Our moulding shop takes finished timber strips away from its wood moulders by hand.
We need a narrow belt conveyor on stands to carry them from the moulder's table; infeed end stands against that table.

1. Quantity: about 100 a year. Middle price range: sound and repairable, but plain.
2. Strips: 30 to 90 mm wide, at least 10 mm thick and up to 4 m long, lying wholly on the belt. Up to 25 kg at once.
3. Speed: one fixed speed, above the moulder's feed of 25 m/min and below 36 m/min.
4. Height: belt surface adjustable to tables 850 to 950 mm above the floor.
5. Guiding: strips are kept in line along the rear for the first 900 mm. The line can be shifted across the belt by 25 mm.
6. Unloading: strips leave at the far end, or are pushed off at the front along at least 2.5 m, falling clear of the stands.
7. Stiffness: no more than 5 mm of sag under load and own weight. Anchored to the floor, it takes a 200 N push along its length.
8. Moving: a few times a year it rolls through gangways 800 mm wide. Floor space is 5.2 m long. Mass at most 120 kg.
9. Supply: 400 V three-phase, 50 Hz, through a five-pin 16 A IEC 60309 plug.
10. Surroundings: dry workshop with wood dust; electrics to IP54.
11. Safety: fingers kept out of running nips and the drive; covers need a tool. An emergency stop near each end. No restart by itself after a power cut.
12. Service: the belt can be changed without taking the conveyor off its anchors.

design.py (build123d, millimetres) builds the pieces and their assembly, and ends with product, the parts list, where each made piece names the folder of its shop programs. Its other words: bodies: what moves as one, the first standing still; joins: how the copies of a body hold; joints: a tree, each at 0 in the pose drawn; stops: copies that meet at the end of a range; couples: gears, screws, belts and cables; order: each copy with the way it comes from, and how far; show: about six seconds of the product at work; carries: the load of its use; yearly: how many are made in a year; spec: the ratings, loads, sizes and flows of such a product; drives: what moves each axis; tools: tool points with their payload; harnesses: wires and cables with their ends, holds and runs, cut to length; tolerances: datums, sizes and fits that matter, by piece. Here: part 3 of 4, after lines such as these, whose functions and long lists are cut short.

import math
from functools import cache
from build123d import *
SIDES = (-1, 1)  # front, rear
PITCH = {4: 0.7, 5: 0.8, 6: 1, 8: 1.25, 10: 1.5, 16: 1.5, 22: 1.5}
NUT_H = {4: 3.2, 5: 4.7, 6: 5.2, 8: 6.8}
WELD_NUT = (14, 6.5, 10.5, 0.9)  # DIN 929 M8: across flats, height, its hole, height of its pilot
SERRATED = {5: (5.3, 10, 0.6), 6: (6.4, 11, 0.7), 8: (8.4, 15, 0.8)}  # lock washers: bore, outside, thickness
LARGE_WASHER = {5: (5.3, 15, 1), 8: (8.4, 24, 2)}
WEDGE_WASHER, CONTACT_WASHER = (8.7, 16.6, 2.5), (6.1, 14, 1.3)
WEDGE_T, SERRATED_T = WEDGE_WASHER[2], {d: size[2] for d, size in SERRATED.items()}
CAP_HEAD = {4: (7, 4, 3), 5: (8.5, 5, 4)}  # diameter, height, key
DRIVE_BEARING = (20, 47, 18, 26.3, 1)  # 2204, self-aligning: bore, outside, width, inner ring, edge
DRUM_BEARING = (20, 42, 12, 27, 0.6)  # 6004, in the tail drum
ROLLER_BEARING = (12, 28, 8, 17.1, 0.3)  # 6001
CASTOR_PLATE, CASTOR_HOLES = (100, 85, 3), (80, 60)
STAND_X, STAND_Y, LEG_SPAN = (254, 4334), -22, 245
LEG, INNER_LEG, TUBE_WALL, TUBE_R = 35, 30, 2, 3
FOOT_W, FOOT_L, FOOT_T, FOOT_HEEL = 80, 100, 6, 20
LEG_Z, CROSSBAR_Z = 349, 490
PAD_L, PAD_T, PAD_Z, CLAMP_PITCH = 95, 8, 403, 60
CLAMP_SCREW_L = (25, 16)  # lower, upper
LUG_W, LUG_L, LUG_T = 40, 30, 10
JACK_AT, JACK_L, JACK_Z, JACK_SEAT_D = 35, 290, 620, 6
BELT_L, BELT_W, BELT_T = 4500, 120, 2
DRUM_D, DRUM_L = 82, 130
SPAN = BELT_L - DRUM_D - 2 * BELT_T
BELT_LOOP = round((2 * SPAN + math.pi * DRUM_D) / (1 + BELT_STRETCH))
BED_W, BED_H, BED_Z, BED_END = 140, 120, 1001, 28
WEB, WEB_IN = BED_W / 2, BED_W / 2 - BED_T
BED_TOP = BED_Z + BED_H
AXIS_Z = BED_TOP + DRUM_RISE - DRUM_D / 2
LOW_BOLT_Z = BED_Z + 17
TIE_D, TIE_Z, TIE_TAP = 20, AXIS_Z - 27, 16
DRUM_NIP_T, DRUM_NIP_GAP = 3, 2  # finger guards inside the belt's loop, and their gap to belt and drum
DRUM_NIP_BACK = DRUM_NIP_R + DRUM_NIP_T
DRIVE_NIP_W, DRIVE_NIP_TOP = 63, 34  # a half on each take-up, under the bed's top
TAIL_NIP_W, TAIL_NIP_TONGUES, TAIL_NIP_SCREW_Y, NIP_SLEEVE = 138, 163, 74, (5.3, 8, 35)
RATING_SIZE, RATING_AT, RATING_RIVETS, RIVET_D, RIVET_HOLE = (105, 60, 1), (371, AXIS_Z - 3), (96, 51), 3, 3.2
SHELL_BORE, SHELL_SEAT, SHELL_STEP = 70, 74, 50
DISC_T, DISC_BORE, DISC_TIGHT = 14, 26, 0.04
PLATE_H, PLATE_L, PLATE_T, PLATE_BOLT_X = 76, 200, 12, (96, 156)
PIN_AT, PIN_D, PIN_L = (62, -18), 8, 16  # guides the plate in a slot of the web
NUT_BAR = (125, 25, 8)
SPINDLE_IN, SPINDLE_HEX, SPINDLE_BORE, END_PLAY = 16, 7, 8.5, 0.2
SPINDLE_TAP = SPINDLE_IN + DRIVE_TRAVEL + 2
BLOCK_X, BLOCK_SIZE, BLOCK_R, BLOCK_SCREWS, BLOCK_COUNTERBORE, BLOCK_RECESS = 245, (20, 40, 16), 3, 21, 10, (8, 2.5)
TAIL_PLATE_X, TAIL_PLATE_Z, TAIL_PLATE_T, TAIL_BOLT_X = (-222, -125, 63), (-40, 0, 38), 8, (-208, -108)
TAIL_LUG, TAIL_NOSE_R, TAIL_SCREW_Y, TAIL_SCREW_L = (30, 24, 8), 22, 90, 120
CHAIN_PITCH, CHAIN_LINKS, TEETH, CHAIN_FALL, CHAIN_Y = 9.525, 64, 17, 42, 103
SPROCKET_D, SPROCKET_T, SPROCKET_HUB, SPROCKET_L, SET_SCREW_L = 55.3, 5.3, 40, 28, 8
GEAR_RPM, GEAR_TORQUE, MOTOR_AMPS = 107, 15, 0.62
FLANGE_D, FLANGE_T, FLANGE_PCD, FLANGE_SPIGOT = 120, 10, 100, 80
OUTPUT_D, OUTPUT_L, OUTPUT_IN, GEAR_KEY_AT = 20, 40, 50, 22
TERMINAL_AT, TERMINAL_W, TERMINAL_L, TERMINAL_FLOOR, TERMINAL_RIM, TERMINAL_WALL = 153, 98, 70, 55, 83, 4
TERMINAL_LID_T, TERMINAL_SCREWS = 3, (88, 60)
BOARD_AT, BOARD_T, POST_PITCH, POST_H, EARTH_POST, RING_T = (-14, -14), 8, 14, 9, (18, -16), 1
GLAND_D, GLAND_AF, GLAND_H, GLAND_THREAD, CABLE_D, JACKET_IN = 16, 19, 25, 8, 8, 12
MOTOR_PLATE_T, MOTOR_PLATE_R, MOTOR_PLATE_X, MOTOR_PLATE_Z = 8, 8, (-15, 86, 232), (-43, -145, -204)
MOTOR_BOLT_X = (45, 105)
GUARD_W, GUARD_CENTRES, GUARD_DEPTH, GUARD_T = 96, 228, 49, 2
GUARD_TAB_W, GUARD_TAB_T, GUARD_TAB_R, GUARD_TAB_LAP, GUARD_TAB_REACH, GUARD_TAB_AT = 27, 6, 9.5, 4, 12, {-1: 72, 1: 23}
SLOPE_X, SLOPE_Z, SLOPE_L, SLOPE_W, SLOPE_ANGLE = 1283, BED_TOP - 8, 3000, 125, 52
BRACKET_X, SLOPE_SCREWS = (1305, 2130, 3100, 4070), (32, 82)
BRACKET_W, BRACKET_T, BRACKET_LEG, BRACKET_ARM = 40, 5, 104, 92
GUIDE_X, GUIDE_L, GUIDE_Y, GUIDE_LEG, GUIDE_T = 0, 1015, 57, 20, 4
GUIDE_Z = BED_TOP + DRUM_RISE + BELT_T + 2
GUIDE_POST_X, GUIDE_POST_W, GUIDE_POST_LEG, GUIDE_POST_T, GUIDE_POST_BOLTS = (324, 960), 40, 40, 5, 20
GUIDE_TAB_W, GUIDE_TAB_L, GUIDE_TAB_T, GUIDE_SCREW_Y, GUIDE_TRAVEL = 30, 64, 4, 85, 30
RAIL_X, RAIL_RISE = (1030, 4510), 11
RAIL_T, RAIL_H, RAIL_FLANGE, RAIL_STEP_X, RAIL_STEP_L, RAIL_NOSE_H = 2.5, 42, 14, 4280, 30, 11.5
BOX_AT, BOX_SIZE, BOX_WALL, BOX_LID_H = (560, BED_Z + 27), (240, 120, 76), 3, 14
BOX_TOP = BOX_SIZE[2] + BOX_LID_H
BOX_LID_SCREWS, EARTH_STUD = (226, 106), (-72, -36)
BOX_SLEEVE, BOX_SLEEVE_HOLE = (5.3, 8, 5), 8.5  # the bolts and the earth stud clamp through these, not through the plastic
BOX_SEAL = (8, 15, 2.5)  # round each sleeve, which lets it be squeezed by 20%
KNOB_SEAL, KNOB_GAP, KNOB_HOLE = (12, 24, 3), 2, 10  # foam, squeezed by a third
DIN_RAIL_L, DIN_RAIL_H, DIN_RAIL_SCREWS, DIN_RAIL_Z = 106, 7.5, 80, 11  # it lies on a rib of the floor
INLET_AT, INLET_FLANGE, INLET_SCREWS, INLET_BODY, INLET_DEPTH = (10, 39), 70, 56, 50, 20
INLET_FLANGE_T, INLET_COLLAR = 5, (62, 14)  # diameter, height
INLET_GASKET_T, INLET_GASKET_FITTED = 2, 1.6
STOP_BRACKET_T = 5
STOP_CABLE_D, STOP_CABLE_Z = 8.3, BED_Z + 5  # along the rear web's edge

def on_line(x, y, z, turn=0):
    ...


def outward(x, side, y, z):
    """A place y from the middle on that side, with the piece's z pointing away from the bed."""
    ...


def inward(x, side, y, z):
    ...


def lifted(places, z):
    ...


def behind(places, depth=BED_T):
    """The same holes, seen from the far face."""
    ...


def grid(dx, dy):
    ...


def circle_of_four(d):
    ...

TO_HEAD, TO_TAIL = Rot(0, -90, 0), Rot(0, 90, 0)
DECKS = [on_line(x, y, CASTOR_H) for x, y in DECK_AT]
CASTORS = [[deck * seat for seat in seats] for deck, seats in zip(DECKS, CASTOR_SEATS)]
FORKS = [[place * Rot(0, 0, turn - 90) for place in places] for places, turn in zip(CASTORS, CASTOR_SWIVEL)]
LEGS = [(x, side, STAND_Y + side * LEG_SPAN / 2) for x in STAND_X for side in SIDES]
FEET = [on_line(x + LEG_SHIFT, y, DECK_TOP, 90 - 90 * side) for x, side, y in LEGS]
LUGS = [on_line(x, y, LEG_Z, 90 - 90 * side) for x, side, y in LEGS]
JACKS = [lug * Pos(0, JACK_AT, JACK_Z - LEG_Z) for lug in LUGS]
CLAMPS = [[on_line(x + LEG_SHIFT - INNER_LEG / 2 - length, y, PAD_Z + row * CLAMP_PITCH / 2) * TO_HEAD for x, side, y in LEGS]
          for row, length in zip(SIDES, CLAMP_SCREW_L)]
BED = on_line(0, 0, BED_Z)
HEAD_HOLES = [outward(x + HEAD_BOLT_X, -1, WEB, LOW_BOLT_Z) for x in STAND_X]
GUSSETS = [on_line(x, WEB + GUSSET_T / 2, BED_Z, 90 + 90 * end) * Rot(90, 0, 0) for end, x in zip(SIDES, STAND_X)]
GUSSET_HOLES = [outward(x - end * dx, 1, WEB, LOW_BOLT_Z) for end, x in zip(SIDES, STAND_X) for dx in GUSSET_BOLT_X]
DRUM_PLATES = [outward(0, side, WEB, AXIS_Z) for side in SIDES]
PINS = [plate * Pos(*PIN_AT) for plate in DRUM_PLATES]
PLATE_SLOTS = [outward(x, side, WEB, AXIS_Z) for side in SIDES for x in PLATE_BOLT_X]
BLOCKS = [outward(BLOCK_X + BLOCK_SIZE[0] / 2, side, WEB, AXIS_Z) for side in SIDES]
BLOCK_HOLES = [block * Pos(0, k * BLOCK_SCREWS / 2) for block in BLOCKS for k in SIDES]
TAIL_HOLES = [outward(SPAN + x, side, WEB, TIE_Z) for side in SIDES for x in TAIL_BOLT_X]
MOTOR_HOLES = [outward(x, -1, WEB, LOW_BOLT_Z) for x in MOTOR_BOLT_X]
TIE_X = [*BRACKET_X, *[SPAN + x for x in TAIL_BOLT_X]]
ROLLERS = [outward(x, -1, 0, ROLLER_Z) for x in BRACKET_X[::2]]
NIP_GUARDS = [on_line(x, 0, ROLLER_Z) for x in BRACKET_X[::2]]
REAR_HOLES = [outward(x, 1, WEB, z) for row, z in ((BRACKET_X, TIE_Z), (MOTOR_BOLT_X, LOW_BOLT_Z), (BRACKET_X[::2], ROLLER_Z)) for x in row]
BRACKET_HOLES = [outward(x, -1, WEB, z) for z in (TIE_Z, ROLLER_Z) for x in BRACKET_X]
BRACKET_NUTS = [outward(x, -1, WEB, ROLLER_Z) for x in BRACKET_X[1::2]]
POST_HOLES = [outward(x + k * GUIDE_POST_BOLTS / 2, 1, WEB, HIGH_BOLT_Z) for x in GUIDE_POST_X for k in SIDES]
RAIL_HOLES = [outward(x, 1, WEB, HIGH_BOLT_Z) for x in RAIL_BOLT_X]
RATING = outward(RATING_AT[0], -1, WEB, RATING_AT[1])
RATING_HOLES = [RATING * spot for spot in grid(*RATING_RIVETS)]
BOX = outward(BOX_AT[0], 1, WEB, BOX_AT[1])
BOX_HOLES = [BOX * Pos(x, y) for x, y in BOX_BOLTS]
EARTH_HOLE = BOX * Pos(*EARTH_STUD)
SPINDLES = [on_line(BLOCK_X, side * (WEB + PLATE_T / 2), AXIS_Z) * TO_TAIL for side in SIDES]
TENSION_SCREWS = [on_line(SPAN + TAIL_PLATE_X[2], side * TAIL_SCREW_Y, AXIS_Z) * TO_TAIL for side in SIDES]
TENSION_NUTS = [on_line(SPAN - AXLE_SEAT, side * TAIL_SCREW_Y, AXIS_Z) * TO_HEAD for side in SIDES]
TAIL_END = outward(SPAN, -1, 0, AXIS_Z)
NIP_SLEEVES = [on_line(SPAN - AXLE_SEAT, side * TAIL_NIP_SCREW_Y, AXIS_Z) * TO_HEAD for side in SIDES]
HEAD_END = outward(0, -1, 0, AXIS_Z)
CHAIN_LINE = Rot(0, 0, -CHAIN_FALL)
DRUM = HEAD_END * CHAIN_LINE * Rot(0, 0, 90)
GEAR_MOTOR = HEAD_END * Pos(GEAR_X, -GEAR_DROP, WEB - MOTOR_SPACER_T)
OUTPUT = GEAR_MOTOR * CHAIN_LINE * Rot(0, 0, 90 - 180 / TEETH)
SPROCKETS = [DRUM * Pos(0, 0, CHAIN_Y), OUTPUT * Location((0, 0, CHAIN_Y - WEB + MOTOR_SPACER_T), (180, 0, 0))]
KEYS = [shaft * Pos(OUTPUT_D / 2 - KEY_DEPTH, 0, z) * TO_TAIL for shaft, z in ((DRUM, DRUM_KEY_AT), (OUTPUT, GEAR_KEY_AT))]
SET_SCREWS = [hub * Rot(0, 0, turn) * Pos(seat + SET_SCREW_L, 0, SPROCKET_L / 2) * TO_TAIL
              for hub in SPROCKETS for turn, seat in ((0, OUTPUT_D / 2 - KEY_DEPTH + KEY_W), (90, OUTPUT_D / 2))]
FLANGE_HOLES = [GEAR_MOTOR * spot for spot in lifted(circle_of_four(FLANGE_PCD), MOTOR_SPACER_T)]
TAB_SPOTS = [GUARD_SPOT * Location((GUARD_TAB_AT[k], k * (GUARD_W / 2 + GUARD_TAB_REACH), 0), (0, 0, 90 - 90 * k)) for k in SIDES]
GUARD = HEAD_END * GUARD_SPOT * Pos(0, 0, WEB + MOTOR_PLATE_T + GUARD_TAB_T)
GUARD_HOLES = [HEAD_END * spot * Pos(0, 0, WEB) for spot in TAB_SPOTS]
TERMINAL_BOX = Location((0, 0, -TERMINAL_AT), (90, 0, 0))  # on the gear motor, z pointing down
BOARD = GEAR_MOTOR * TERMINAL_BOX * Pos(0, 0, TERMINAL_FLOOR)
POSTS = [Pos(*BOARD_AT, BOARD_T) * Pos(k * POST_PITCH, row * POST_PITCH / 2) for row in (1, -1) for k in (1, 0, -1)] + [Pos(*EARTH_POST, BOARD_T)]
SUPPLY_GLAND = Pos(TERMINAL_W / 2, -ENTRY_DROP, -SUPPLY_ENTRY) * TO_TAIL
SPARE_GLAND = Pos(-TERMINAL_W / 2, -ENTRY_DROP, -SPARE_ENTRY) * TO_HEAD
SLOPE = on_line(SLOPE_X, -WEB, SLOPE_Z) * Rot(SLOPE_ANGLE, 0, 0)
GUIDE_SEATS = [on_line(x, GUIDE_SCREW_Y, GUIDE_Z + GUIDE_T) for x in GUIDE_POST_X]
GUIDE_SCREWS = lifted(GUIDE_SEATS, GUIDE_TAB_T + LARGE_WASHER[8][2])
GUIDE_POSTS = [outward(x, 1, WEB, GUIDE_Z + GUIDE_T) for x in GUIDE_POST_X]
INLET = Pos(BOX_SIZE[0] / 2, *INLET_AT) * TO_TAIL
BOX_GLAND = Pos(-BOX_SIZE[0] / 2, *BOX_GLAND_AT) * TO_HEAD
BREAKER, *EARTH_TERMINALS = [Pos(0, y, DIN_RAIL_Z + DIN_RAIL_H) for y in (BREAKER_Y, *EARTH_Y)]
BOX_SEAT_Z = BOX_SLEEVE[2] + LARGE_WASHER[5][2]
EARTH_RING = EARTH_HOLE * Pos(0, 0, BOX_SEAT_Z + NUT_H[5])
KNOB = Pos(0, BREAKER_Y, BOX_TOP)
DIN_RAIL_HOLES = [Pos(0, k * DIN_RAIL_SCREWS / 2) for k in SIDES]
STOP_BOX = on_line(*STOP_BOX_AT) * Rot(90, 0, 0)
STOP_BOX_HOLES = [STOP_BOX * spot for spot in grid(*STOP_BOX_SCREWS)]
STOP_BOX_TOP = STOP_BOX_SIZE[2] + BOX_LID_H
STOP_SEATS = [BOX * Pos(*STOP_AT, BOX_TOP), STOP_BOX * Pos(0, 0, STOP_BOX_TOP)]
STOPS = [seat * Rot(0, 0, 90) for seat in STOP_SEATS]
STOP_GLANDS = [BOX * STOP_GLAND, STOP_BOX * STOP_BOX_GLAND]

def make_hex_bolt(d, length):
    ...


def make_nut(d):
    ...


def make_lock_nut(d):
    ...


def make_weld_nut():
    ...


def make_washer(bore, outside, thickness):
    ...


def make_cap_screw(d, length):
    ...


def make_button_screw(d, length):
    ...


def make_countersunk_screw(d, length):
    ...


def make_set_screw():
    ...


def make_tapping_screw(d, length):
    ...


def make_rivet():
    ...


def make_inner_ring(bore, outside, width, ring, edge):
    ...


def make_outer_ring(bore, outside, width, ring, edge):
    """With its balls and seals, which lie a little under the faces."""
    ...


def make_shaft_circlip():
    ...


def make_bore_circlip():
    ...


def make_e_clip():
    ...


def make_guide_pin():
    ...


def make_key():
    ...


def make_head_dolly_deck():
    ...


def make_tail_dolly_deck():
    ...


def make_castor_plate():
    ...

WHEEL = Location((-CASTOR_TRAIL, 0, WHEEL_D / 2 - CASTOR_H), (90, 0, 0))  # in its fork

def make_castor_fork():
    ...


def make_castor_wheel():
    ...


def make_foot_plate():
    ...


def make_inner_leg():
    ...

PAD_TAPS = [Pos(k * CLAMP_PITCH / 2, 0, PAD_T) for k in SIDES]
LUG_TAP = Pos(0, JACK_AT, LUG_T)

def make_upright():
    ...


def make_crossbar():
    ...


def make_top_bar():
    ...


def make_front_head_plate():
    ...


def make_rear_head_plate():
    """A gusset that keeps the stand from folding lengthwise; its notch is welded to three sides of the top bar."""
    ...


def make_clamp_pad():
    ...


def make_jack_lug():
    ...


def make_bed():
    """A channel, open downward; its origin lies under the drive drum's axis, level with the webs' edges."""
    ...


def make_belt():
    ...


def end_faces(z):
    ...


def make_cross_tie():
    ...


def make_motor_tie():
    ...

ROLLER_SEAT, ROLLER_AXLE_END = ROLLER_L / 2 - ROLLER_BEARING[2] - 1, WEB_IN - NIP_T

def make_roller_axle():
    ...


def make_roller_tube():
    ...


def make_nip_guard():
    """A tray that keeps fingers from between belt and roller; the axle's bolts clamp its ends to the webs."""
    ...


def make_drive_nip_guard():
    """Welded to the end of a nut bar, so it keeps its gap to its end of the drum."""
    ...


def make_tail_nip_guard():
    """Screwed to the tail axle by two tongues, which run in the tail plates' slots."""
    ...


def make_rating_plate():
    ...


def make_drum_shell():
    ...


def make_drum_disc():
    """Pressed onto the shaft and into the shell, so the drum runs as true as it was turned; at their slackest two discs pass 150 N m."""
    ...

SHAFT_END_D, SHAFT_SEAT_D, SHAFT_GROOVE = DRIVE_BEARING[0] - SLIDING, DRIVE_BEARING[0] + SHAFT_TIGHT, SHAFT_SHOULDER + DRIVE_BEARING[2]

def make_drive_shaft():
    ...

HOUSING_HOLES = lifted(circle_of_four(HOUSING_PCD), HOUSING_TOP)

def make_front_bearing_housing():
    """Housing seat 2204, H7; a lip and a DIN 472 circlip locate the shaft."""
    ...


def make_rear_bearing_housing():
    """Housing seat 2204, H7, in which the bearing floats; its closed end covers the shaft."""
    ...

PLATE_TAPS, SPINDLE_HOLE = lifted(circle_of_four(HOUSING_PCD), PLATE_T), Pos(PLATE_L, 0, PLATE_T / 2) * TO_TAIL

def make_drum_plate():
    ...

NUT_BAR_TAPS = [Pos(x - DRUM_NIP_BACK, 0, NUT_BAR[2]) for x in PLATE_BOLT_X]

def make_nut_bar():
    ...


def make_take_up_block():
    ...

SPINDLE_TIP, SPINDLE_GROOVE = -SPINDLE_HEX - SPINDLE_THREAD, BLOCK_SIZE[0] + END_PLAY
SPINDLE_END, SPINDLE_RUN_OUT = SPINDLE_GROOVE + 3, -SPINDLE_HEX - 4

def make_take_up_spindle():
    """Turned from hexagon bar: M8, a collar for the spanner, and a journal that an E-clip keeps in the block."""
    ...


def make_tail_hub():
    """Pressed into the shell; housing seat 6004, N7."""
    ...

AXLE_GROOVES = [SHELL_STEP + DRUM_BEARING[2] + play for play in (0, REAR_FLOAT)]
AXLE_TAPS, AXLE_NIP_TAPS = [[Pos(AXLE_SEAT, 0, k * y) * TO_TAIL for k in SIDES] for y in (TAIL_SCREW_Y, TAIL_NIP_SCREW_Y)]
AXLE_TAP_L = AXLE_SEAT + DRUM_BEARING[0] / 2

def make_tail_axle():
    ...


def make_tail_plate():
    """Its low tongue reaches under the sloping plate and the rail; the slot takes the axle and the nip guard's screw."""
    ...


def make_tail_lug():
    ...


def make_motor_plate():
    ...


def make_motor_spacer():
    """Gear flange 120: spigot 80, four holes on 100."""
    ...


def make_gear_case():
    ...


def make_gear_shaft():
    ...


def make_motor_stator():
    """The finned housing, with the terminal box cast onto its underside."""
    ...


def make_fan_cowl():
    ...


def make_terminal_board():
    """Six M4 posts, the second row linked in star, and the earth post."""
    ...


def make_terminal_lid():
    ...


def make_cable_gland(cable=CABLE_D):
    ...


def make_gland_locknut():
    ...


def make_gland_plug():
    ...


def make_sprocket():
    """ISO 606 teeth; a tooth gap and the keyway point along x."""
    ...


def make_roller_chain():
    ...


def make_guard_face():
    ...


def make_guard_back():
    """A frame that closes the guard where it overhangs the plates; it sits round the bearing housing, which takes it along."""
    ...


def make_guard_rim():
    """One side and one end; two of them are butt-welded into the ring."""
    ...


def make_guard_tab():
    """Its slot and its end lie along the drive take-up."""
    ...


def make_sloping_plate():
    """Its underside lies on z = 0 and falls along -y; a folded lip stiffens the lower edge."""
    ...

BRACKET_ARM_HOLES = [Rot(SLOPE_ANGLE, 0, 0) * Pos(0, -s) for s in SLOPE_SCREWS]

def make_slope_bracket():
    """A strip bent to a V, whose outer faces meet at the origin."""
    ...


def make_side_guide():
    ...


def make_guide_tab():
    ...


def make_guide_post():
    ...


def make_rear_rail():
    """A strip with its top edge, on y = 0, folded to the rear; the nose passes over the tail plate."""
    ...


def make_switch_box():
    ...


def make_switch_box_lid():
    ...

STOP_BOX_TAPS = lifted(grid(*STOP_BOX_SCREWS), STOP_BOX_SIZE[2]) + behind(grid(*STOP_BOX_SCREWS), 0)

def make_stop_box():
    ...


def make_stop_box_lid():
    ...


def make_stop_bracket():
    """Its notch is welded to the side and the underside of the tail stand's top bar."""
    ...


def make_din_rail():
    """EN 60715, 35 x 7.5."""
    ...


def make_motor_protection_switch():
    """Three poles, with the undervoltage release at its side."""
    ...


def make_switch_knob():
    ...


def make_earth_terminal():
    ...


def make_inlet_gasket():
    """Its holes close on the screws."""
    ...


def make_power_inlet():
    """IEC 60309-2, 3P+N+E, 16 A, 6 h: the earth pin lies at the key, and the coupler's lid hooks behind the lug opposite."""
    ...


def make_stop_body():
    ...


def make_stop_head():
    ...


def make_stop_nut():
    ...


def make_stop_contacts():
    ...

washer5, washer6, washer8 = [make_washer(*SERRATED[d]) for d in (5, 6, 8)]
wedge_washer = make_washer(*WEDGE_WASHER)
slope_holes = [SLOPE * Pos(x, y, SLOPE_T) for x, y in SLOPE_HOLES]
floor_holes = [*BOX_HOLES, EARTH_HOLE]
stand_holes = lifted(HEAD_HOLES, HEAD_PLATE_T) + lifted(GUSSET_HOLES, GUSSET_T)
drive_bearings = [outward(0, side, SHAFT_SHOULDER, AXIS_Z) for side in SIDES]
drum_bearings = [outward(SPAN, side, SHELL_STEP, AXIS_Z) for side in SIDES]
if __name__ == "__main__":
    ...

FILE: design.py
    grooves = lifted(drive_bearings, DRIVE_BEARING[2]) + [outward(SPAN, side, y, AXIS_Z) for side, y in zip(SIDES, AXLE_GROOVES)]
    nip_holes = lifted(NIP_SLEEVES, NIP_SLEEVE[2] + DRUM_NIP_T)
    roller_bearings = [roller * Rot(turn, 0, 0) * Pos(0, 0, ROLLER_SEAT) for roller in ROLLERS for turn in (0, 180)]
    terminal_lid = GEAR_MOTOR * TERMINAL_BOX * Pos(0, 0, TERMINAL_RIM)
    inlet_holes = [BOX * INLET * spot for spot in grid(INLET_SCREWS, INLET_SCREWS)]
    assembly = Compound(children=[
        DECKS[0] * make_head_dolly_deck(),  # Head dolly deck-1
        DECKS[1] * make_tail_dolly_deck(),  # Tail dolly deck-1
        *[place * make_castor_plate() for place in CASTORS[0]],  # Head castor plate
        *[place * make_castor_fork() for place in FORKS[0]],  # Head castor fork
        *[place * WHEEL * make_castor_wheel() for place in FORKS[0]],  # Head castor wheel
        *[place * make_castor_plate() for place in CASTORS[1]],  # Tail castor plate
        *[place * make_castor_fork() for place in FORKS[1]],  # Tail castor fork
        *[place * WHEEL * make_castor_wheel() for place in FORKS[1]],  # Tail castor wheel
        *[place * spot * make_tapping_screw(6.3, 16) for place in CASTORS[0] + CASTORS[1] for spot in behind(grid(*CASTOR_HOLES), CASTOR_PLATE[2])],  # Castor screw

        *[place * make_foot_plate() for place in FEET],  # Foot plate
        *[place * make_inner_leg() for place in lifted(FEET, FOOT_T)],  # Inner leg
        *[on_line(x, y, LEG_Z) * make_upright() for x, side, y in LEGS],  # Upright
        *[on_line(x - LEG / 2, y, PAD_Z) * TO_HEAD * make_clamp_pad() for x, side, y in LEGS],  # Clamp pad
        *[place * make_jack_lug() for place in LUGS],  # Jack lug
        *[on_line(x, STAND_Y, CROSSBAR_Z) * Rot(90, 0, 0) * make_crossbar() for x in STAND_X],  # Crossbar
        *[on_line(x, STAND_Y, BED_Z) * make_top_bar() for x in STAND_X],  # Top bar
        *[outward(x, -1, WEB, BED_Z) * make_front_head_plate() for x in STAND_X],  # Front head plate
        *[place * make_rear_head_plate() for place in GUSSETS],  # Rear head plate
        STOP_BOX * make_stop_bracket(),  # Stop bracket-1
        *[place * make_hex_bolt(8, CLAMP_SCREW_L[0]) for place in CLAMPS[0]],  # Lower clamp screw
        *[place * make_hex_bolt(8, CLAMP_SCREW_L[1]) for place in CLAMPS[1]],  # Upper clamp screw
        *[place * make_hex_bolt(10, JACK_L) for place in JACKS],  # Jack screw
        *[place * wedge_washer for place in stand_holes],  # Stand washer
        *[place * make_hex_bolt(8, 25) for place in lifted(stand_holes, WEDGE_T)],  # Stand bolt
        *[place * make_nut(8) for place in behind(HEAD_HOLES + GUSSET_HOLES)],  # Stand nut

        BED * make_bed(),  # Bed-1
        HEAD_END * make_belt(),  # Belt-1
        *[outward(x, -1, 0, TIE_Z) * make_cross_tie() for x in TIE_X],  # Cross tie
        *[outward(x, -1, 0, LOW_BOLT_Z) * make_motor_tie() for x in MOTOR_BOLT_X],  # Motor tie
        *[place * wedge_washer for place in REAR_HOLES],  # Tie washer
        *[place * make_hex_bolt(8, 16) for place in lifted(REAR_HOLES, WEDGE_WASHER[2])],  # Tie bolt
        *[place * make_nip_guard() for place in NIP_GUARDS],  # Nip guard
        *[place * make_roller_axle() for place in ROLLERS],  # Roller axle
        *[place * make_roller_tube() for place in ROLLERS],  # Roller tube
        *[place * make_inner_ring(*ROLLER_BEARING) for place in roller_bearings],  # Roller bearing inner ring
        *[place * make_outer_ring(*ROLLER_BEARING) for place in roller_bearings],  # Roller bearing outer ring
        RATING * make_rating_plate(),  # Rating plate-1
        *[place * make_rivet() for place in lifted(RATING_HOLES, RATING_SIZE[2])],  # Rivet

        *[place * make_drum_shell() for place in (HEAD_END, TAIL_END)],  # Drum shell
        DRUM * make_drive_shaft(),  # Drive shaft-1
        *[outward(0, side, SHELL_STEP + DISC_T / 2, AXIS_Z) * make_drum_disc() for side in SIDES],  # Drum disc
        *[place * make_inner_ring(*DRIVE_BEARING) for place in drive_bearings],  # Drive bearing inner ring
        *[place * make_outer_ring(*DRIVE_BEARING) for place in drive_bearings],  # Drive bearing outer ring
        *[place * make_inner_ring(*DRUM_BEARING) for place in drum_bearings],  # Drum bearing inner ring
        *[place * make_outer_ring(*DRUM_BEARING) for place in drum_bearings],  # Drum bearing outer ring
        *[place * make_shaft_circlip() for place in grooves],  # Shaft circlip
        outward(0, -1, SHAFT_GROOVE, AXIS_Z) * make_bore_circlip(),  # Bore circlip-1
        DRUM_PLATES[0] * make_front_bearing_housing(),  # Front bearing housing-1
        DRUM_PLATES[1] * make_rear_bearing_housing(),  # Rear bearing housing-1
        *[plate * spot * make_countersunk_screw(4, 20) for plate in DRUM_PLATES for spot in HOUSING_HOLES],  # Housing screw
        *[place * make_drum_plate() for place in DRUM_PLATES],  # Drum plate
        *[place * make_guide_pin() for place in lifted(PINS, PLATE_T - PIN_L)],  # Guide pin
        *[inward(DRUM_NIP_BACK, side, WEB_IN, AXIS_Z) * make_nut_bar() for side in SIDES],  # Nut bar
        *[HEAD_END * Pos(0, 0, side * (DRIVE_NIP_W - DRUM_L) / 2) * make_drive_nip_guard() for side in SIDES],  # Drive nip guard
        *[place * wedge_washer for place in lifted(PLATE_SLOTS, PLATE_T)],  # Drum plate washer
        *[place * make_hex_bolt(8, 25) for place in lifted(PLATE_SLOTS, PLATE_T + WEDGE_T)],  # Drum plate bolt
        *[place * make_take_up_spindle() for place in SPINDLES],  # Take-up spindle
        *[place * make_e_clip() for place in lifted(SPINDLES, BLOCK_SIZE[0] + END_PLAY)],  # Spindle clip
        *[place * make_take_up_block() for place in BLOCKS],  # Take-up block
        *[place * make_cap_screw(5, 20) for place in lifted(BLOCK_HOLES, BLOCK_SIZE[2] - CAP_HEAD[5][1])],  # Block screw
        *[place * make_lock_nut(5) for place in behind(BLOCK_HOLES)],  # Block nut

        TAIL_END * Rot(0, 0, 180) * make_tail_axle(),  # Tail axle-1
        *[place * make_tail_hub() for place in drum_bearings],  # Tail hub
        TAIL_END * Rot(0, 0, 180) * make_tail_nip_guard(),  # Tail nip guard-1
        *[place * make_washer(*NIP_SLEEVE) for place in NIP_SLEEVES],  # Nip guard sleeve
        *[place * washer5 for place in nip_holes],  # Nip guard washer
        *[place * make_cap_screw(5, 50) for place in lifted(nip_holes, SERRATED_T[5])],  # Nip guard bolt
        *[TAIL_END * Pos(0, 0, z) * make_tail_plate() for z in (WEB, -WEB - TAIL_PLATE_T)],  # Tail plate
        *[place * Rot(0, 0, 90 - 90 * side) * make_tail_lug() for side, place in zip(SIDES, TENSION_SCREWS)],  # Tail lug
        *[place * make_hex_bolt(8, TAIL_SCREW_L) for place in TENSION_SCREWS],  # Tension screw
        *[place * make_lock_nut(8) for place in behind(TENSION_SCREWS, TAIL_LUG[2] + END_PLAY)],  # Collar nut
        *[place * make_nut(8) for place in TENSION_NUTS],  # Tension lock nut
        *[place * wedge_washer for place in lifted(TAIL_HOLES, TAIL_PLATE_T)],  # Tail plate washer
        *[place * make_hex_bolt(8, 25) for place in lifted(TAIL_HOLES, TAIL_PLATE_T + WEDGE_T)],  # Tail plate bolt

        outward(0, -1, WEB, AXIS_Z) * make_motor_plate(),  # Motor plate-1
        *[place * wedge_washer for place in lifted(MOTOR_HOLES, MOTOR_PLATE_T)],  # Motor plate washer
        *[place * make_hex_bolt(8, 25) for place in lifted(MOTOR_HOLES, MOTOR_PLATE_T + WEDGE_T)],  # Motor plate bolt
        GEAR_MOTOR * make_motor_spacer(),  # Motor spacer-1
        GEAR_MOTOR * make_gear_case(),  # Gear motor case-1
        OUTPUT * make_gear_shaft(),  # Gear motor shaft-1
        GEAR_MOTOR * make_motor_stator(),  # Gear motor stator-1
        GEAR_MOTOR * make_fan_cowl(),  # Gear motor fan cowl-1
        BOARD * make_terminal_board(),  # Gear motor terminal board-1
        *[BOARD * post * make_nut(4) for post in lifted(POSTS, RING_T)],  # Terminal nut
        terminal_lid * make_terminal_lid(),  # Terminal box lid-1
        *[terminal_lid * spot * make_cap_screw(4, 10) for spot in lifted(grid(*TERMINAL_SCREWS), TERMINAL_LID_T)],  # Terminal lid screw
        *[place * make_washer(*CONTACT_WASHER) for place in lifted(FLANGE_HOLES, MOTOR_PLATE_T)],  # Flange washer
        *[place * make_hex_bolt(6, 25) for place in lifted(FLANGE_HOLES, MOTOR_PLATE_T + CONTACT_WASHER[2])],  # Flange bolt
        *[place * make_key() for place in KEYS],  # Key
        *[place * make_sprocket() for place in SPROCKETS],  # Sprocket
        *[place * make_set_screw() for place in SET_SCREWS],  # Set screw
        HEAD_END * CHAIN_LINE * Pos(0, 0, CHAIN_Y) * make_roller_chain(),  # Roller chain-1
        GUARD * Pos(0, 0, GUARD_DEPTH - GUARD_T) * make_guard_face(),  # Guard face-1
        *[GUARD * Location((0, 0, GUARD_T), (0, 0, turn)) * make_guard_rim() for turn in (0, 180)],  # Guard rim
        GUARD * make_guard_back(),  # Guard back-1
        *[place * make_guard_tab() for place in lifted(GUARD_HOLES, MOTOR_PLATE_T)],  # Guard tab
        *[place * washer8 for place in lifted(GUARD_HOLES, MOTOR_PLATE_T + GUARD_TAB_T)],  # Guard washer
        *[place * make_hex_bolt(8, 16) for place in lifted(GUARD_HOLES, MOTOR_PLATE_T + GUARD_TAB_T + SERRATED_T[8])],  # Guard bolt

        SLOPE * make_sloping_plate(),  # Sloping plate-1
        *[on_line(x, -WEB, SLOPE_Z) * make_slope_bracket() for x in BRACKET_X],  # Slope bracket
        *[place * washer5 for place in slope_holes],  # Slope washer
        *[place * make_button_screw(5, 8) for place in lifted(slope_holes, SERRATED_T[5])],  # Slope screw
        *[place * washer8 for place in lifted(BRACKET_HOLES, BRACKET_T)],  # Bracket washer
        *[place * make_hex_bolt(8, 20) for place in lifted(BRACKET_HOLES, BRACKET_T + SERRATED_T[8])],  # Bracket bolt
        *[place * make_nut(8) for place in behind(BRACKET_NUTS)],  # Bracket nut
        on_line(GUIDE_X, GUIDE_Y, GUIDE_Z) * make_side_guide(),  # Side guide-1
        *[place * make_guide_tab() for place in GUIDE_SEATS],  # Guide tab
        *[place * make_washer(*LARGE_WASHER[8]) for place in lifted(GUIDE_SEATS, GUIDE_TAB_T)],  # Guide washer
        *[place * make_button_screw(8, 20) for place in GUIDE_SCREWS],  # Guide screw
        *[place * make_guide_post() for place in GUIDE_POSTS],  # Guide post
        *[place * make_weld_nut() for place in behind(GUIDE_SEATS, GUIDE_POST_T)],  # Guide weld nut
        *[place * washer6 for place in lifted(POST_HOLES, GUIDE_POST_T)],  # Post washer
        *[place * make_hex_bolt(6, 16) for place in lifted(POST_HOLES, GUIDE_POST_T + SERRATED_T[6])],  # Post bolt
        *[place * make_nut(6) for place in behind(POST_HOLES)],  # Post nut
        inward(0, 1, WEB, BED_TOP + RAIL_RISE) * make_rear_rail(),  # Rear rail-1
        *[place * washer6 for place in lifted(RAIL_HOLES, RAIL_T)],  # Rail washer
        *[place * make_hex_bolt(6, 16) for place in lifted(RAIL_HOLES, RAIL_T + SERRATED_T[6])],  # Rail bolt
        *[place * make_nut(6) for place in behind(RAIL_HOLES)],  # Rail nut

        BOX * make_switch_box(),  # Switch box-1
        *[place * make_washer(*BOX_SLEEVE) for place in floor_holes],  # Box sleeve
        *[place * make_washer(*BOX_SEAL) for place in lifted(floor_holes, BOX_WALL)],  # Box seal
        *[place * make_washer(*LARGE_WASHER[5]) for place in lifted(floor_holes, BOX_SLEEVE[2])],  # Box washer

        *[place * make_cap_screw(5, 16) for place in lifted(BOX_HOLES, BOX_SEAT_Z)],  # Box bolt
        *[place * make_lock_nut(5) for place in behind(BOX_HOLES)],  # Box nut
        *[place * make_hex_bolt(5, 25) for place in behind([EARTH_HOLE])],  # Earth stud
        *[EARTH_RING * Pos(0, 0, z) * make_nut(5) for z in (-NUT_H[5], RING_T + SERRATED_T[5])],  # Earth nut
        EARTH_RING * Pos(0, 0, RING_T) * washer5,  # Earth washer-1
        BOX * Pos(0, 0, DIN_RAIL_Z) * make_din_rail(),  # DIN rail-1
        *[BOX * spot * make_tapping_screw(3.5, 9.5) for spot in lifted(DIN_RAIL_HOLES, DIN_RAIL_Z + 1)],  # DIN rail screw
        BOX * BREAKER * make_motor_protection_switch(),  # Motor protection switch-1
        BOX * KNOB * make_switch_knob(),  # Switch knob-1
        BOX * KNOB * make_washer(*KNOB_SEAL),  # Knob seal-1
        *[BOX * spot * make_earth_terminal() for spot in EARTH_TERMINALS],  # Earth terminal
        BOX * INLET * make_inlet_gasket(),  # Inlet gasket-1
        BOX * INLET * Pos(0, 0, INLET_GASKET_FITTED) * make_power_inlet(),  # Power inlet-1
        *[place * make_cap_screw(4, 16) for place in lifted(inlet_holes, INLET_GASKET_FITTED + INLET_FLANGE_T)],  # Inlet screw
        *[place * make_lock_nut(4) for place in behind(inlet_holes, BOX_WALL)],  # Inlet nut
        *[place * make_cable_gland() for place in (BOX * BOX_GLAND, GEAR_MOTOR * SUPPLY_GLAND, GEAR_MOTOR * SPARE_GLAND)],  # Cable gland
        *[place * make_cable_gland(STOP_CABLE_D) for place in STOP_GLANDS],  # Stop cable gland
        *[place * make_gland_locknut() for place in behind([BOX * BOX_GLAND, *STOP_GLANDS], BOX_WALL)],  # Gland locknut
        GEAR_MOTOR * SPARE_GLAND * Pos(0, 0, GLAND_H) * make_gland_plug(),  # Gland plug-1
        BOX * Pos(0, 0, BOX_TOP) * make_switch_box_lid(),  # Switch box lid-1
        *[BOX * spot * make_cap_screw(4, 20) for spot in lifted(grid(*BOX_LID_SCREWS), BOX_TOP - CAP_HEAD[4][1])],  # Box lid screw
        STOP_BOX * make_stop_box(),  # Stop box-1
        *[place * make_cap_screw(4, 12) for place in behind(STOP_BOX_HOLES, STOP_BRACKET_T)],  # Stop box screw
        STOP_SEATS[1] * make_stop_box_lid(),  # Stop box lid-1
        *[place * make_cap_screw(4, 20) for place in lifted(STOP_BOX_HOLES, STOP_BOX_TOP - CAP_HEAD[4][1])],  # Stop lid screw
        *[place * make_stop_body() for place in STOPS],  # Emergency stop body
        *[place * make_stop_head() for place in STOPS],  # Emergency stop head
        *[place * make_stop_nut() for place in lifted(STOPS, -BOX_WALL)],  # Emergency stop nut
        *[place * make_stop_contacts() for place in STOPS],  # Emergency stop contacts
    ])


# ---------------------------------------------------------------- product

CREAM, MOTOR_GREY, ZINC = "#cfc9ae paint", "#b4b4a2 paint", "zinc steel"
STEEL, GALVANISED, FREE_CUTTING = "mild steel S235", "galvanised steel DX51D", "free-cutting steel 11SMnPb30"
GEAR_MOTOR_UNIT = f"helical gear motor, three-phase induction, 0.18 kW, {GEAR_RPM} rpm, {GEAR_TORQUE} N m, 230/400 V, IP55, flange 120, shaft 20 x 40"
DRIVE_BEARING_UNIT = "self-aligning ball bearing 2204-2RS, 20 x 47 x 18"
HEAD_CASTOR = "dolly swivel castor with brake and nylon wheel 100, 150 kg"
TAIL_CASTOR = "dolly swivel castor with brake and rubber wheel 100, 70 kg"
SWITCH_UNIT = "motor protection switch 3-pole 400 V, 0.4 to 0.63 A, with undervoltage release and door knob"
INLET_UNIT = "panel inlet IEC 60309 3P+N+E 400 V 16 A, IP54, with flange gasket"
STOP_UNIT = "emergency stop mushroom button for hole 22, twist release, 1 NC 400 V 3 A"
UP, DOWN, FRONT, REAR, HEAD, TAIL = [0, 0, 1], [0, 0, -1], [1, 0, 0], [-1, 0, 0], [0, -1, 0], [0, 1, 0]


def point(place, x=0, y=0, z=0):
    return [round(v, 3) for v in (place * Pos(x, y, z)).position]


def way(place, x=0, y=0, z=1):
    return [round(v, 5) for v in (place * Pos(x, y, z)).position - place.position]


def copies(name, last, first=1):
    return [f"{name}-{k}" for k in range(first, last + 1)]


def tapped(d, places, depth, male=False):
    """Threads that run from each place down its z."""
    return [{"male": male, "d": d, "pitch": PITCH[d], "from": point(place), "to": point(place, z=-depth)} for place in places]


def made(name, material, finish, **more):
    return {name: {"folder": name.lower().replace(" ", "_").replace("-", "_"), "material": material, "finish": finish, **more}}


def standard(kind, *names, finish=ZINC):
    return {name: {"bought": kind, "finish": finish} for name in names}


def unit(name, kind, material, finish, grams, **more):
    return {name: {"bought": kind, "material": material, "finish": finish, "grams": grams, **more}}


def lock_washers(kind, size, grams, *names, finish=ZINC):
    return {name: {"bought": kind + ", {} x {} x {}".format(*size), "material": "spring steel", "finish": finish, "grams": grams} for name in names}


PIECES = {
    **made("Head dolly deck", "plywood", "#2462a8 paint"),
    **made("Tail dolly deck", "plywood", "#3d5cbd paint"),
    **unit("Head castor plate", HEAD_CASTOR, ZINC, ZINC, 295),
    **unit("Head castor fork", HEAD_CASTOR, ZINC, ZINC, 330),
    **unit("Head castor wheel", HEAD_CASTOR, "PA6", "white plastic", 169),
    **unit("Tail castor plate", TAIL_CASTOR, ZINC, ZINC, 295),
    **unit("Tail castor fork", TAIL_CASTOR, "mild steel", "black paint", 330),
    **unit("Tail castor wheel", TAIL_CASTOR, "rubber", "black rubber", 208),
    **standard("TAPPING 6.3x16", "Castor screw"),

    **made("Foot plate", STEEL, CREAM),
    **made("Inner leg", STEEL, CREAM),
    **made("Upright", STEEL, CREAM),
    **made("Clamp pad", STEEL, CREAM, threads=tapped(8, PAD_TAPS, PAD_T)),
    **made("Jack lug", STEEL, CREAM, threads=tapped(10, [LUG_TAP], LUG_T)),
    **made("Crossbar", STEEL, CREAM),
    **made("Top bar", STEEL, CREAM),
    **made("Front head plate", STEEL, CREAM),
    **made("Rear head plate", STEEL, CREAM),
    **made("Stop bracket", STEEL, CREAM),

    **made("Bed", GALVANISED, "galvanised steel"),
    **unit("Belt", f"conveyor belt {BELT_W} x {BELT_T}, green PVC on two polyester plies, 10 N/mm at 1%, finger ends, {BELT_LOOP} when spliced", "PVC-coated fabric", "#3a7d46 plastic", 2500),
    **made("Cross tie", FREE_CUTTING, ZINC, threads=tapped(8, end_faces(WEB_IN), TIE_TAP)),
    **made("Motor tie", STEEL, ZINC, threads=tapped(8, end_faces(WEB_IN), TIE_TAP)),
    **made("Nip guard", GALVANISED, "galvanised steel"),
    **made("Roller axle", FREE_CUTTING, ZINC, threads=tapped(8, end_faces(ROLLER_AXLE_END), TIE_TAP)),
    **made("Roller tube", STEEL, ZINC),
    **standard("BEARING 6001", "Roller bearing inner ring", "Roller bearing outer ring", finish="steel"),  # 2RS C3
    **made("Rating plate", "aluminium 5052-H32", "black paint"),
    **standard("RIVET 3x3.5", "Rivet", finish="aluminium"),

    **made("Drum shell", STEEL, ZINC),
    **made("Drive shaft", "structural steel S355", ZINC),
    **made("Drum disc", STEEL, ZINC),
    **unit("Drive bearing inner ring", DRIVE_BEARING_UNIT, "bearing steel 100Cr6", "steel", 35),
    **unit("Drive bearing outer ring", DRIVE_BEARING_UNIT, "bearing steel 100Cr6", "steel", 105),  # its spherical race lets the shaft lean 1.5 degrees
    **standard("BEARING 6004", "Drum bearing inner ring", "Drum bearing outer ring", finish="steel"),  # 2RS C3
    **unit("Shaft circlip", "shaft circlip DIN 471 20 x 1.2, groove 19 x 1.3", "spring steel", "blackened steel", 1.3, flexible=True),
    **unit("Bore circlip", "bore circlip DIN 472 47 x 1.75, groove 49.5 x 1.85", "spring steel", "blackened steel", 6.1, flexible=True),
    **made("Front bearing housing", FREE_CUTTING, CREAM),
    **made("Rear bearing housing", FREE_CUTTING, CREAM),
    **made("Drum plate", STEEL, CREAM, threads=tapped(4, PLATE_TAPS, PLATE_T) + tapped(8, [SPINDLE_HOLE], SPINDLE_TAP)),
    **made("Nut bar", STEEL, ZINC, threads=tapped(8, NUT_BAR_TAPS, NUT_BAR[2])),
    **standard(f"ISO2338 {PIN_D}x{PIN_L}", "Guide pin", finish="steel"),
    **made("Drive nip guard", STEEL, ZINC),
    **made("Take-up block", STEEL, CREAM),
    **made("Take-up spindle", FREE_CUTTING, ZINC, threads=tapped(8, [Pos(0, 0, SPINDLE_RUN_OUT)], SPINDLE_RUN_OUT - SPINDLE_TIP, male=True)),
    "Spindle clip": {"bought": "DIN6799 5", "finish": "blackened steel", "flexible": True},
    **made("Tail axle", "steel C45", ZINC, threads=tapped(8, AXLE_TAPS, AXLE_TAP_L) + tapped(5, AXLE_NIP_TAPS, AXLE_TAP_L)),
    **made("Tail hub", STEEL, ZINC),
    **made("Tail nip guard", STEEL, ZINC),
    **unit("Nip guard sleeve", "steel spacer sleeve for M5, {} x {} x {}".format(*NIP_SLEEVE), ZINC, ZINC, 7.7),
    **made("Tail plate", STEEL, CREAM),
    **made("Tail lug", STEEL, CREAM),

    **made("Motor plate", STEEL, CREAM, threads=tapped(8, lifted(TAB_SPOTS, MOTOR_PLATE_T), MOTOR_PLATE_T)),
    **made("Motor spacer", STEEL, ZINC),
    **unit("Gear motor case", GEAR_MOTOR_UNIT, "aluminium", MOTOR_GREY, 3900, threads=tapped(6, circle_of_four(FLANGE_PCD), FLANGE_T)),
    **unit("Gear motor shaft", GEAR_MOTOR_UNIT, "steel C45", "steel", 220),
    **unit("Gear motor stator", GEAR_MOTOR_UNIT, "aluminium", MOTOR_GREY, 4100,
           threads=tapped(4, [TERMINAL_BOX * spot for spot in lifted(grid(*TERMINAL_SCREWS), TERMINAL_RIM)], 10)
           + tapped(GLAND_D, [SUPPLY_GLAND, SPARE_GLAND], TERMINAL_WALL)),
    **unit("Gear motor fan cowl", GEAR_MOTOR_UNIT, "mild steel", MOTOR_GREY, 200),
    **unit("Gear motor terminal board", GEAR_MOTOR_UNIT, "bakelite", "brown plastic", 30, threads=tapped(4, lifted(POSTS, POST_H), POST_H - RING_T, male=True)),
    **unit("Terminal box lid", GEAR_MOTOR_UNIT, "aluminium", MOTOR_GREY, 55),
    **unit("Key", "parallel key DIN6885 A 6 x 6 x 20, steel C45", "steel C45", "bright steel", 5.3),
    **unit("Sprocket", f"sprocket 06B-1, {TEETH} teeth, bore 20, keyway 6", "steel C45", "steel", 230,
           threads=tapped(6, [Rot(0, 0, turn) * Pos(SPROCKET_HUB / 2, 0, SPROCKET_L / 2) * TO_TAIL for turn in (0, 90)], (SPROCKET_HUB - OUTPUT_D) / 2)),
    **unit("Roller chain", f"roller chain 06B-1, simplex, {CHAIN_LINKS} pitches with connecting link", "steel", "blackened steel", 250),
    **made("Guard face", "steel DC01", CREAM),
    **made("Guard rim", "steel DC01", CREAM),
    **made("Guard back", "steel DC01", CREAM),
    **made("Guard tab", STEEL, CREAM),

    **made("Sloping plate", GALVANISED, "galvanised steel"),
    **made("Slope bracket", STEEL, "black paint", threads=tapped(5, BRACKET_ARM_HOLES, BRACKET_T)),
    **made("Side guide", "structural steel S355", "#85857a paint"),
    **made("Guide tab", STEEL, CREAM),
    **made("Guide post", STEEL, CREAM),
    **unit("Guide weld nut", "hexagon weld nut DIN 929 M8, unplated", "mild steel", CREAM, 6, threads=tapped(8, [Pos(0, 0, WELD_NUT[1])], WELD_NUT[1] + WELD_NUT[3])),
    **unit("Guide washer", "large or penny washer ISO7093 M8, 24 x 2", "mild steel", "blackened steel", 6.2),
    **made("Rear rail", GALVANISED, "galvanised steel"),

    **unit("Switch box", "enclosure base 240 x 120 x 76, IP65", "PC V0", "light grey plastic", 380,
           threads=tapped(4, lifted(grid(*BOX_LID_SCREWS), BOX_SIZE[2]), 14)),
    **unit("Switch box lid", "enclosure lid 240 x 120 x 14 with gasket, IP65", "PC V0", "yellow plastic", 130),
    **unit("Stop box", "enclosure base 110 x 70 x 50, IP65", "PC V0", "light grey plastic", 105, threads=tapped(4, STOP_BOX_TAPS, 14)),
    **unit("Stop box lid", "enclosure lid 110 x 70 x 14 with gasket, IP65", "PC V0", "yellow plastic", 42),
    **unit("Box sleeve", "steel spacer sleeve for M5, 5.3 x 8 x 5", ZINC, ZINC, 1.1),
    **unit("Box seal", "rubber sealing washer 8 x 15 x 2.5, EPDM", "rubber EPDM", "black rubber", 0.4),
    **unit("Box washer", "large or penny washer ISO7093 M5, 15 x 1", ZINC, ZINC, 1.2),
    **unit("Knob seal", "cellular EPDM sealing washer 12 x 24 x 3", "foam", "black foam", 0.2),
    **unit("DIN rail", "DIN rail 35 x 7.5, 106 long", ZINC, ZINC, 36),
    **unit("Motor protection switch", SWITCH_UNIT, "PA6-GF30 V0", "grey plastic", 380),
    **unit("Switch knob", SWITCH_UNIT, "PA6", "black plastic", 15),
    **unit("Earth terminal", "earth rail terminal 2.5 mm2 24 A", "PA6-GF30 V0", "#8fb52a plastic", 10),
    **unit("Power inlet", INLET_UNIT, "PA6 V0", "red plastic", 140),
    **unit("Inlet gasket", INLET_UNIT, "rubber EPDM", "black rubber", 7),
    **unit("Cable gland", "dome-top nylon cable gland M16 x 1.5 for cable 8, with sealing ring, IP68", "PA6", "#55585c plastic", 6.4,
           threads=tapped(GLAND_D, [Pos()], GLAND_THREAD, male=True)),
    **unit("Stop cable gland", "dome-top nylon cable gland M16 x 1.5 for cable 8.3, with sealing ring, IP68", "PA6", "#55585c plastic", 6.4,
           threads=tapped(GLAND_D, [Pos()], GLAND_THREAD, male=True)),
    **unit("Gland locknut", "gland locknut M16 x 1.5, nylon", "PA6", "light grey plastic", 1.3, threads=tapped(GLAND_D, [Pos(0, 0, 5)], 5)),
    **unit("Gland plug", "blanking pin 8 for a gland", "PA6", "black plastic", 1),
    **unit("Emergency stop body", STOP_UNIT, "PA6", "black plastic", 14, threads=tapped(22, [Pos(0, 0, -0.5)], 12.5, male=True)),
    **unit("Emergency stop head", STOP_UNIT, "PA6", "red plastic", 14),
    **unit("Emergency stop nut", STOP_UNIT, "PA6", "grey plastic", 4, threads=tapped(22, [Pos()], 6)),
    **unit("Emergency stop contacts", STOP_UNIT, "PA6", "grey plastic", 17),

    **unit("Jack screw", f"jack screw M10 x {JACK_L} with hexagon head, threaded to the head", ZINC, ZINC, 160,
           threads=tapped(10, [Pos()], JACK_L, male=True)),
    **standard(f"ISO4017 M8x{TAIL_SCREW_L}", "Tension screw"),
    **standard("ISO4017 M8x25", "Lower clamp screw", "Stand bolt", "Drum plate bolt", "Tail plate bolt", "Motor plate bolt"),
    **standard("ISO4017 M8x16", "Upper clamp screw", "Tie bolt", "Guard bolt"),
    **standard("ISO4017 M8x20", "Bracket bolt", finish="blackened steel"),
    **standard("ISO4017 M6x25", "Flange bolt"),
    **standard("ISO4017 M6x16", "Post bolt", "Rail bolt"),
    **standard("ISO4017 M5x25", "Earth stud"),
    **standard("ISO4762 M5x50", "Nip guard bolt"),
    **standard("ISO4762 M5x20", "Block screw"),
    **standard("ISO4762 M5x16", "Box bolt"),
    **standard("ISO4762 M4x20", "Box lid screw", "Stop lid screw"),
    **standard("ISO4762 M4x16", "Inlet screw"),
    **standard("ISO4762 M4x12", "Stop box screw"),
    **standard("ISO4762 M4x10", "Terminal lid screw"),
    **standard("ISO10642 M4x20", "Housing screw"),  # set with thread lock
    **standard("ISO7380 M8x20", "Guide screw", finish="blackened steel"),
    **standard("ISO7380 M5x8", "Slope screw", finish="blackened steel"),
    **standard(f"ISO4026 M6x{SET_SCREW_L}", "Set screw", finish="blackened steel"),  # set with thread lock
    **standard("TAPPING 3.5x9.5", "DIN rail screw"),
    **standard("ISO4032 M8", "Stand nut", "Tension lock nut", "Bracket nut"),
    **standard("ISO7040 M8", "Collar nut"),
    **standard("ISO4032 M6", "Post nut", "Rail nut"),
    **standard("ISO7040 M5", "Block nut", "Box nut"),
    **standard("ISO4032 M5", "Earth nut"),
    **standard("ISO10511 M4", "Inlet nut"),
    **standard("ISO4032 M4", "Terminal nut"),
    **lock_washers("wedge lock washer pair M8, DIN 25201", WEDGE_WASHER, 2.8,
                   "Tie washer", "Stand washer", "Drum plate washer", "Tail plate washer", "Motor plate washer"),
    **lock_washers("serrated lock washer M8, DIN 6798 A", SERRATED[8], 0.8, "Guard washer"),
    **lock_washers("serrated lock washer M8, DIN 6798 A", SERRATED[8], 0.8, "Bracket washer", finish="blackened steel"),
    **lock_washers("serrated lock washer M6, DIN 6798 A", SERRATED[6], 0.4, "Post washer", "Rail washer"),
    **lock_washers("contact lock washer M6, NF E 25-511", CONTACT_WASHER, 1.3, "Flange washer"),
    **lock_washers("serrated lock washer M5, DIN 6798 A", SERRATED[5], 0.3, "Slope washer", "Earth washer", "Nip guard washer"),
}


def put(names, source=None, travel=40):
    names = [names] if isinstance(names, str) else names
    return {"put": names, "from": source, "travel": travel} if source else {"put": names}


def led(names, *moves):
    """Parts that come in by several straight moves, each a way and a length from their place outward."""
    return {"put": names, "path": [[round(v * length, 3) for v in source] for source, length in moves]}


def group(name, *steps):
    return {"group": name, "steps": list(steps)}


def bolted(name, last, source, first=1, nuts=False, travel=30):
    """Washers, then bolts, then nuts from the other side."""
    steps = [put(copies(f"{name} washer", last, first), source, 5), put(copies(f"{name} bolt", last, first), source, travel)]
    return steps + [put(nut, [-v for v in source], 15) for nut in copies(f"{name} nut", last, first) if nuts]


def bearing(kind, k):
    return [f"{kind} bearing inner ring-{k}", f"{kind} bearing outer ring-{k}"]


def dolly(end, n):
    aside = [way(castor, *spot.position.normalized()) for castor in CASTORS[n - 1] for spot in grid(*CASTOR_HOLES)]
    return group(f"{end.lower()} dolly", put(f"{end} dolly deck-1"),
                 *[put([f"{end} castor {part}-{k}" for part in ("plate", "fork", "wheel")], DOWN) for k in range(1, 5)],
                 *[led([screw], (DOWN, 17), (source, 50)) for screw, source in zip(copies("Castor screw", 16 * n, 16 * n - 15), aside)])


def stand(n, *more):
    front, rear = 2 * n - 1, 2 * n
    return group(f"stand {n}", put(f"Crossbar-{n}"), put(f"Upright-{front}", FRONT), put(f"Upright-{rear}", REAR), put(f"Top bar-{n}", UP),
                 put([f"Front head plate-{n}", f"Rear head plate-{n}"], UP), put(copies("Clamp pad", rear, front), HEAD),
                 put(f"Jack lug-{front}", FRONT), put(f"Jack lug-{rear}", REAR), *more)


ORDER = [
    # the bed with its drums and belt, on trestles
    put("Bed-1"), put("Rating plate-1", FRONT), put(copies("Rivet", 4), FRONT),
    put(copies("Cross tie", 4), DOWN, 80), *bolted("Tie", 4, REAR),
    *[group(f"take-up {k}", put(f"Take-up block-{k}"), put(f"Take-up spindle-{k}", HEAD), put(f"Spindle clip-{k}", UP)) for k in (1, 2)],
    put("@take-up 1", FRONT), put(copies("Block screw", 2), FRONT), put(copies("Block nut", 2), REAR, 15),
    put("@take-up 2", REAR), put(copies("Block screw", 4, 3), REAR), put(copies("Block nut", 4, 3), FRONT, 15),
    *[step for k in (1, 2) for step in (group(f"post {k}", put(f"Guide post-{k}"), put(f"Guide weld nut-{k}", DOWN)), put(f"@post {k}", REAR))],
    *bolted("Post", 4, REAR, nuts=True),
    put("Rear rail-1", REAR), *bolted("Rail", 5, REAR, nuts=True),
    put("Switch box-1", REAR), *[put(copies(f"Box {part}", 5), REAR, 90) for part in ("sleeve", "seal", "washer")],
    put(copies("Box bolt", 4), REAR, 90), put(copies("Box nut", 4), FRONT, 15), put("Earth stud-1", FRONT), put("Earth nut-1", REAR),
    group("drive drum", put("Drive shaft-1"), put("Drum disc-1", FRONT, 90), put("Drum shell-1", REAR, 170), put("Drum disc-2", REAR, 60)),
    group("drive end", put("@drive drum"),
          put("Drum plate-1", FRONT, 70), put("Guide pin-1", FRONT), put("Front bearing housing-1", FRONT, 70), put(copies("Housing screw", 4), FRONT),
          put(bearing("Drive", 1), FRONT, 70), put("Bore circlip-1", FRONT, 60), put("Shaft circlip-1", FRONT, 60),
          put(bearing("Drive", 2), REAR), put("Shaft circlip-2", REAR),
          put("Drum plate-2", REAR), put("Guide pin-2", REAR), put("Rear bearing housing-1", REAR), put(copies("Housing screw", 8, 5), REAR)),
    put("@drive end", HEAD, 260),
    *[group(f"nut bar {k}", put(f"Nut bar-{k}"), put(f"Drive nip guard-{k}", HEAD)) for k in (1, 2)],
    *[led([f"@nut bar {k}"], (TAIL, 22), (DOWN, 120)) for k in (1, 2)], *bolted("Drum plate", 2, FRONT), *bolted("Drum plate", 4, REAR, 3),
    group("tail drum", put("Drum shell-2"), put("Tail hub-1", FRONT), put("Tail hub-2", REAR), put("Tail axle-1", FRONT, 180),
          put(bearing("Drum", 1), FRONT, 60), put(bearing("Drum", 2), REAR, 60), put("Shaft circlip-3", FRONT), put("Shaft circlip-4", REAR),
          put(copies("Nip guard sleeve", 2), HEAD), put("Tail nip guard-1", HEAD), *bolted("Nip guard", 2, HEAD, travel=60)),
    *[group(f"tail plate {k}", put(f"Tail plate-{k}"), put(f"Tail lug-{k}", source)) for k, source in ((1, FRONT), (2, REAR))],
    group("tail end", put("@tail drum"), put("@tail plate 1", FRONT), put("@tail plate 2", REAR),
          put("Collar nut-1", FRONT), put("Collar nut-2", REAR), put(copies("Tension screw", 2), TAIL, 130), put(copies("Tension lock nut", 2), HEAD, 220)),
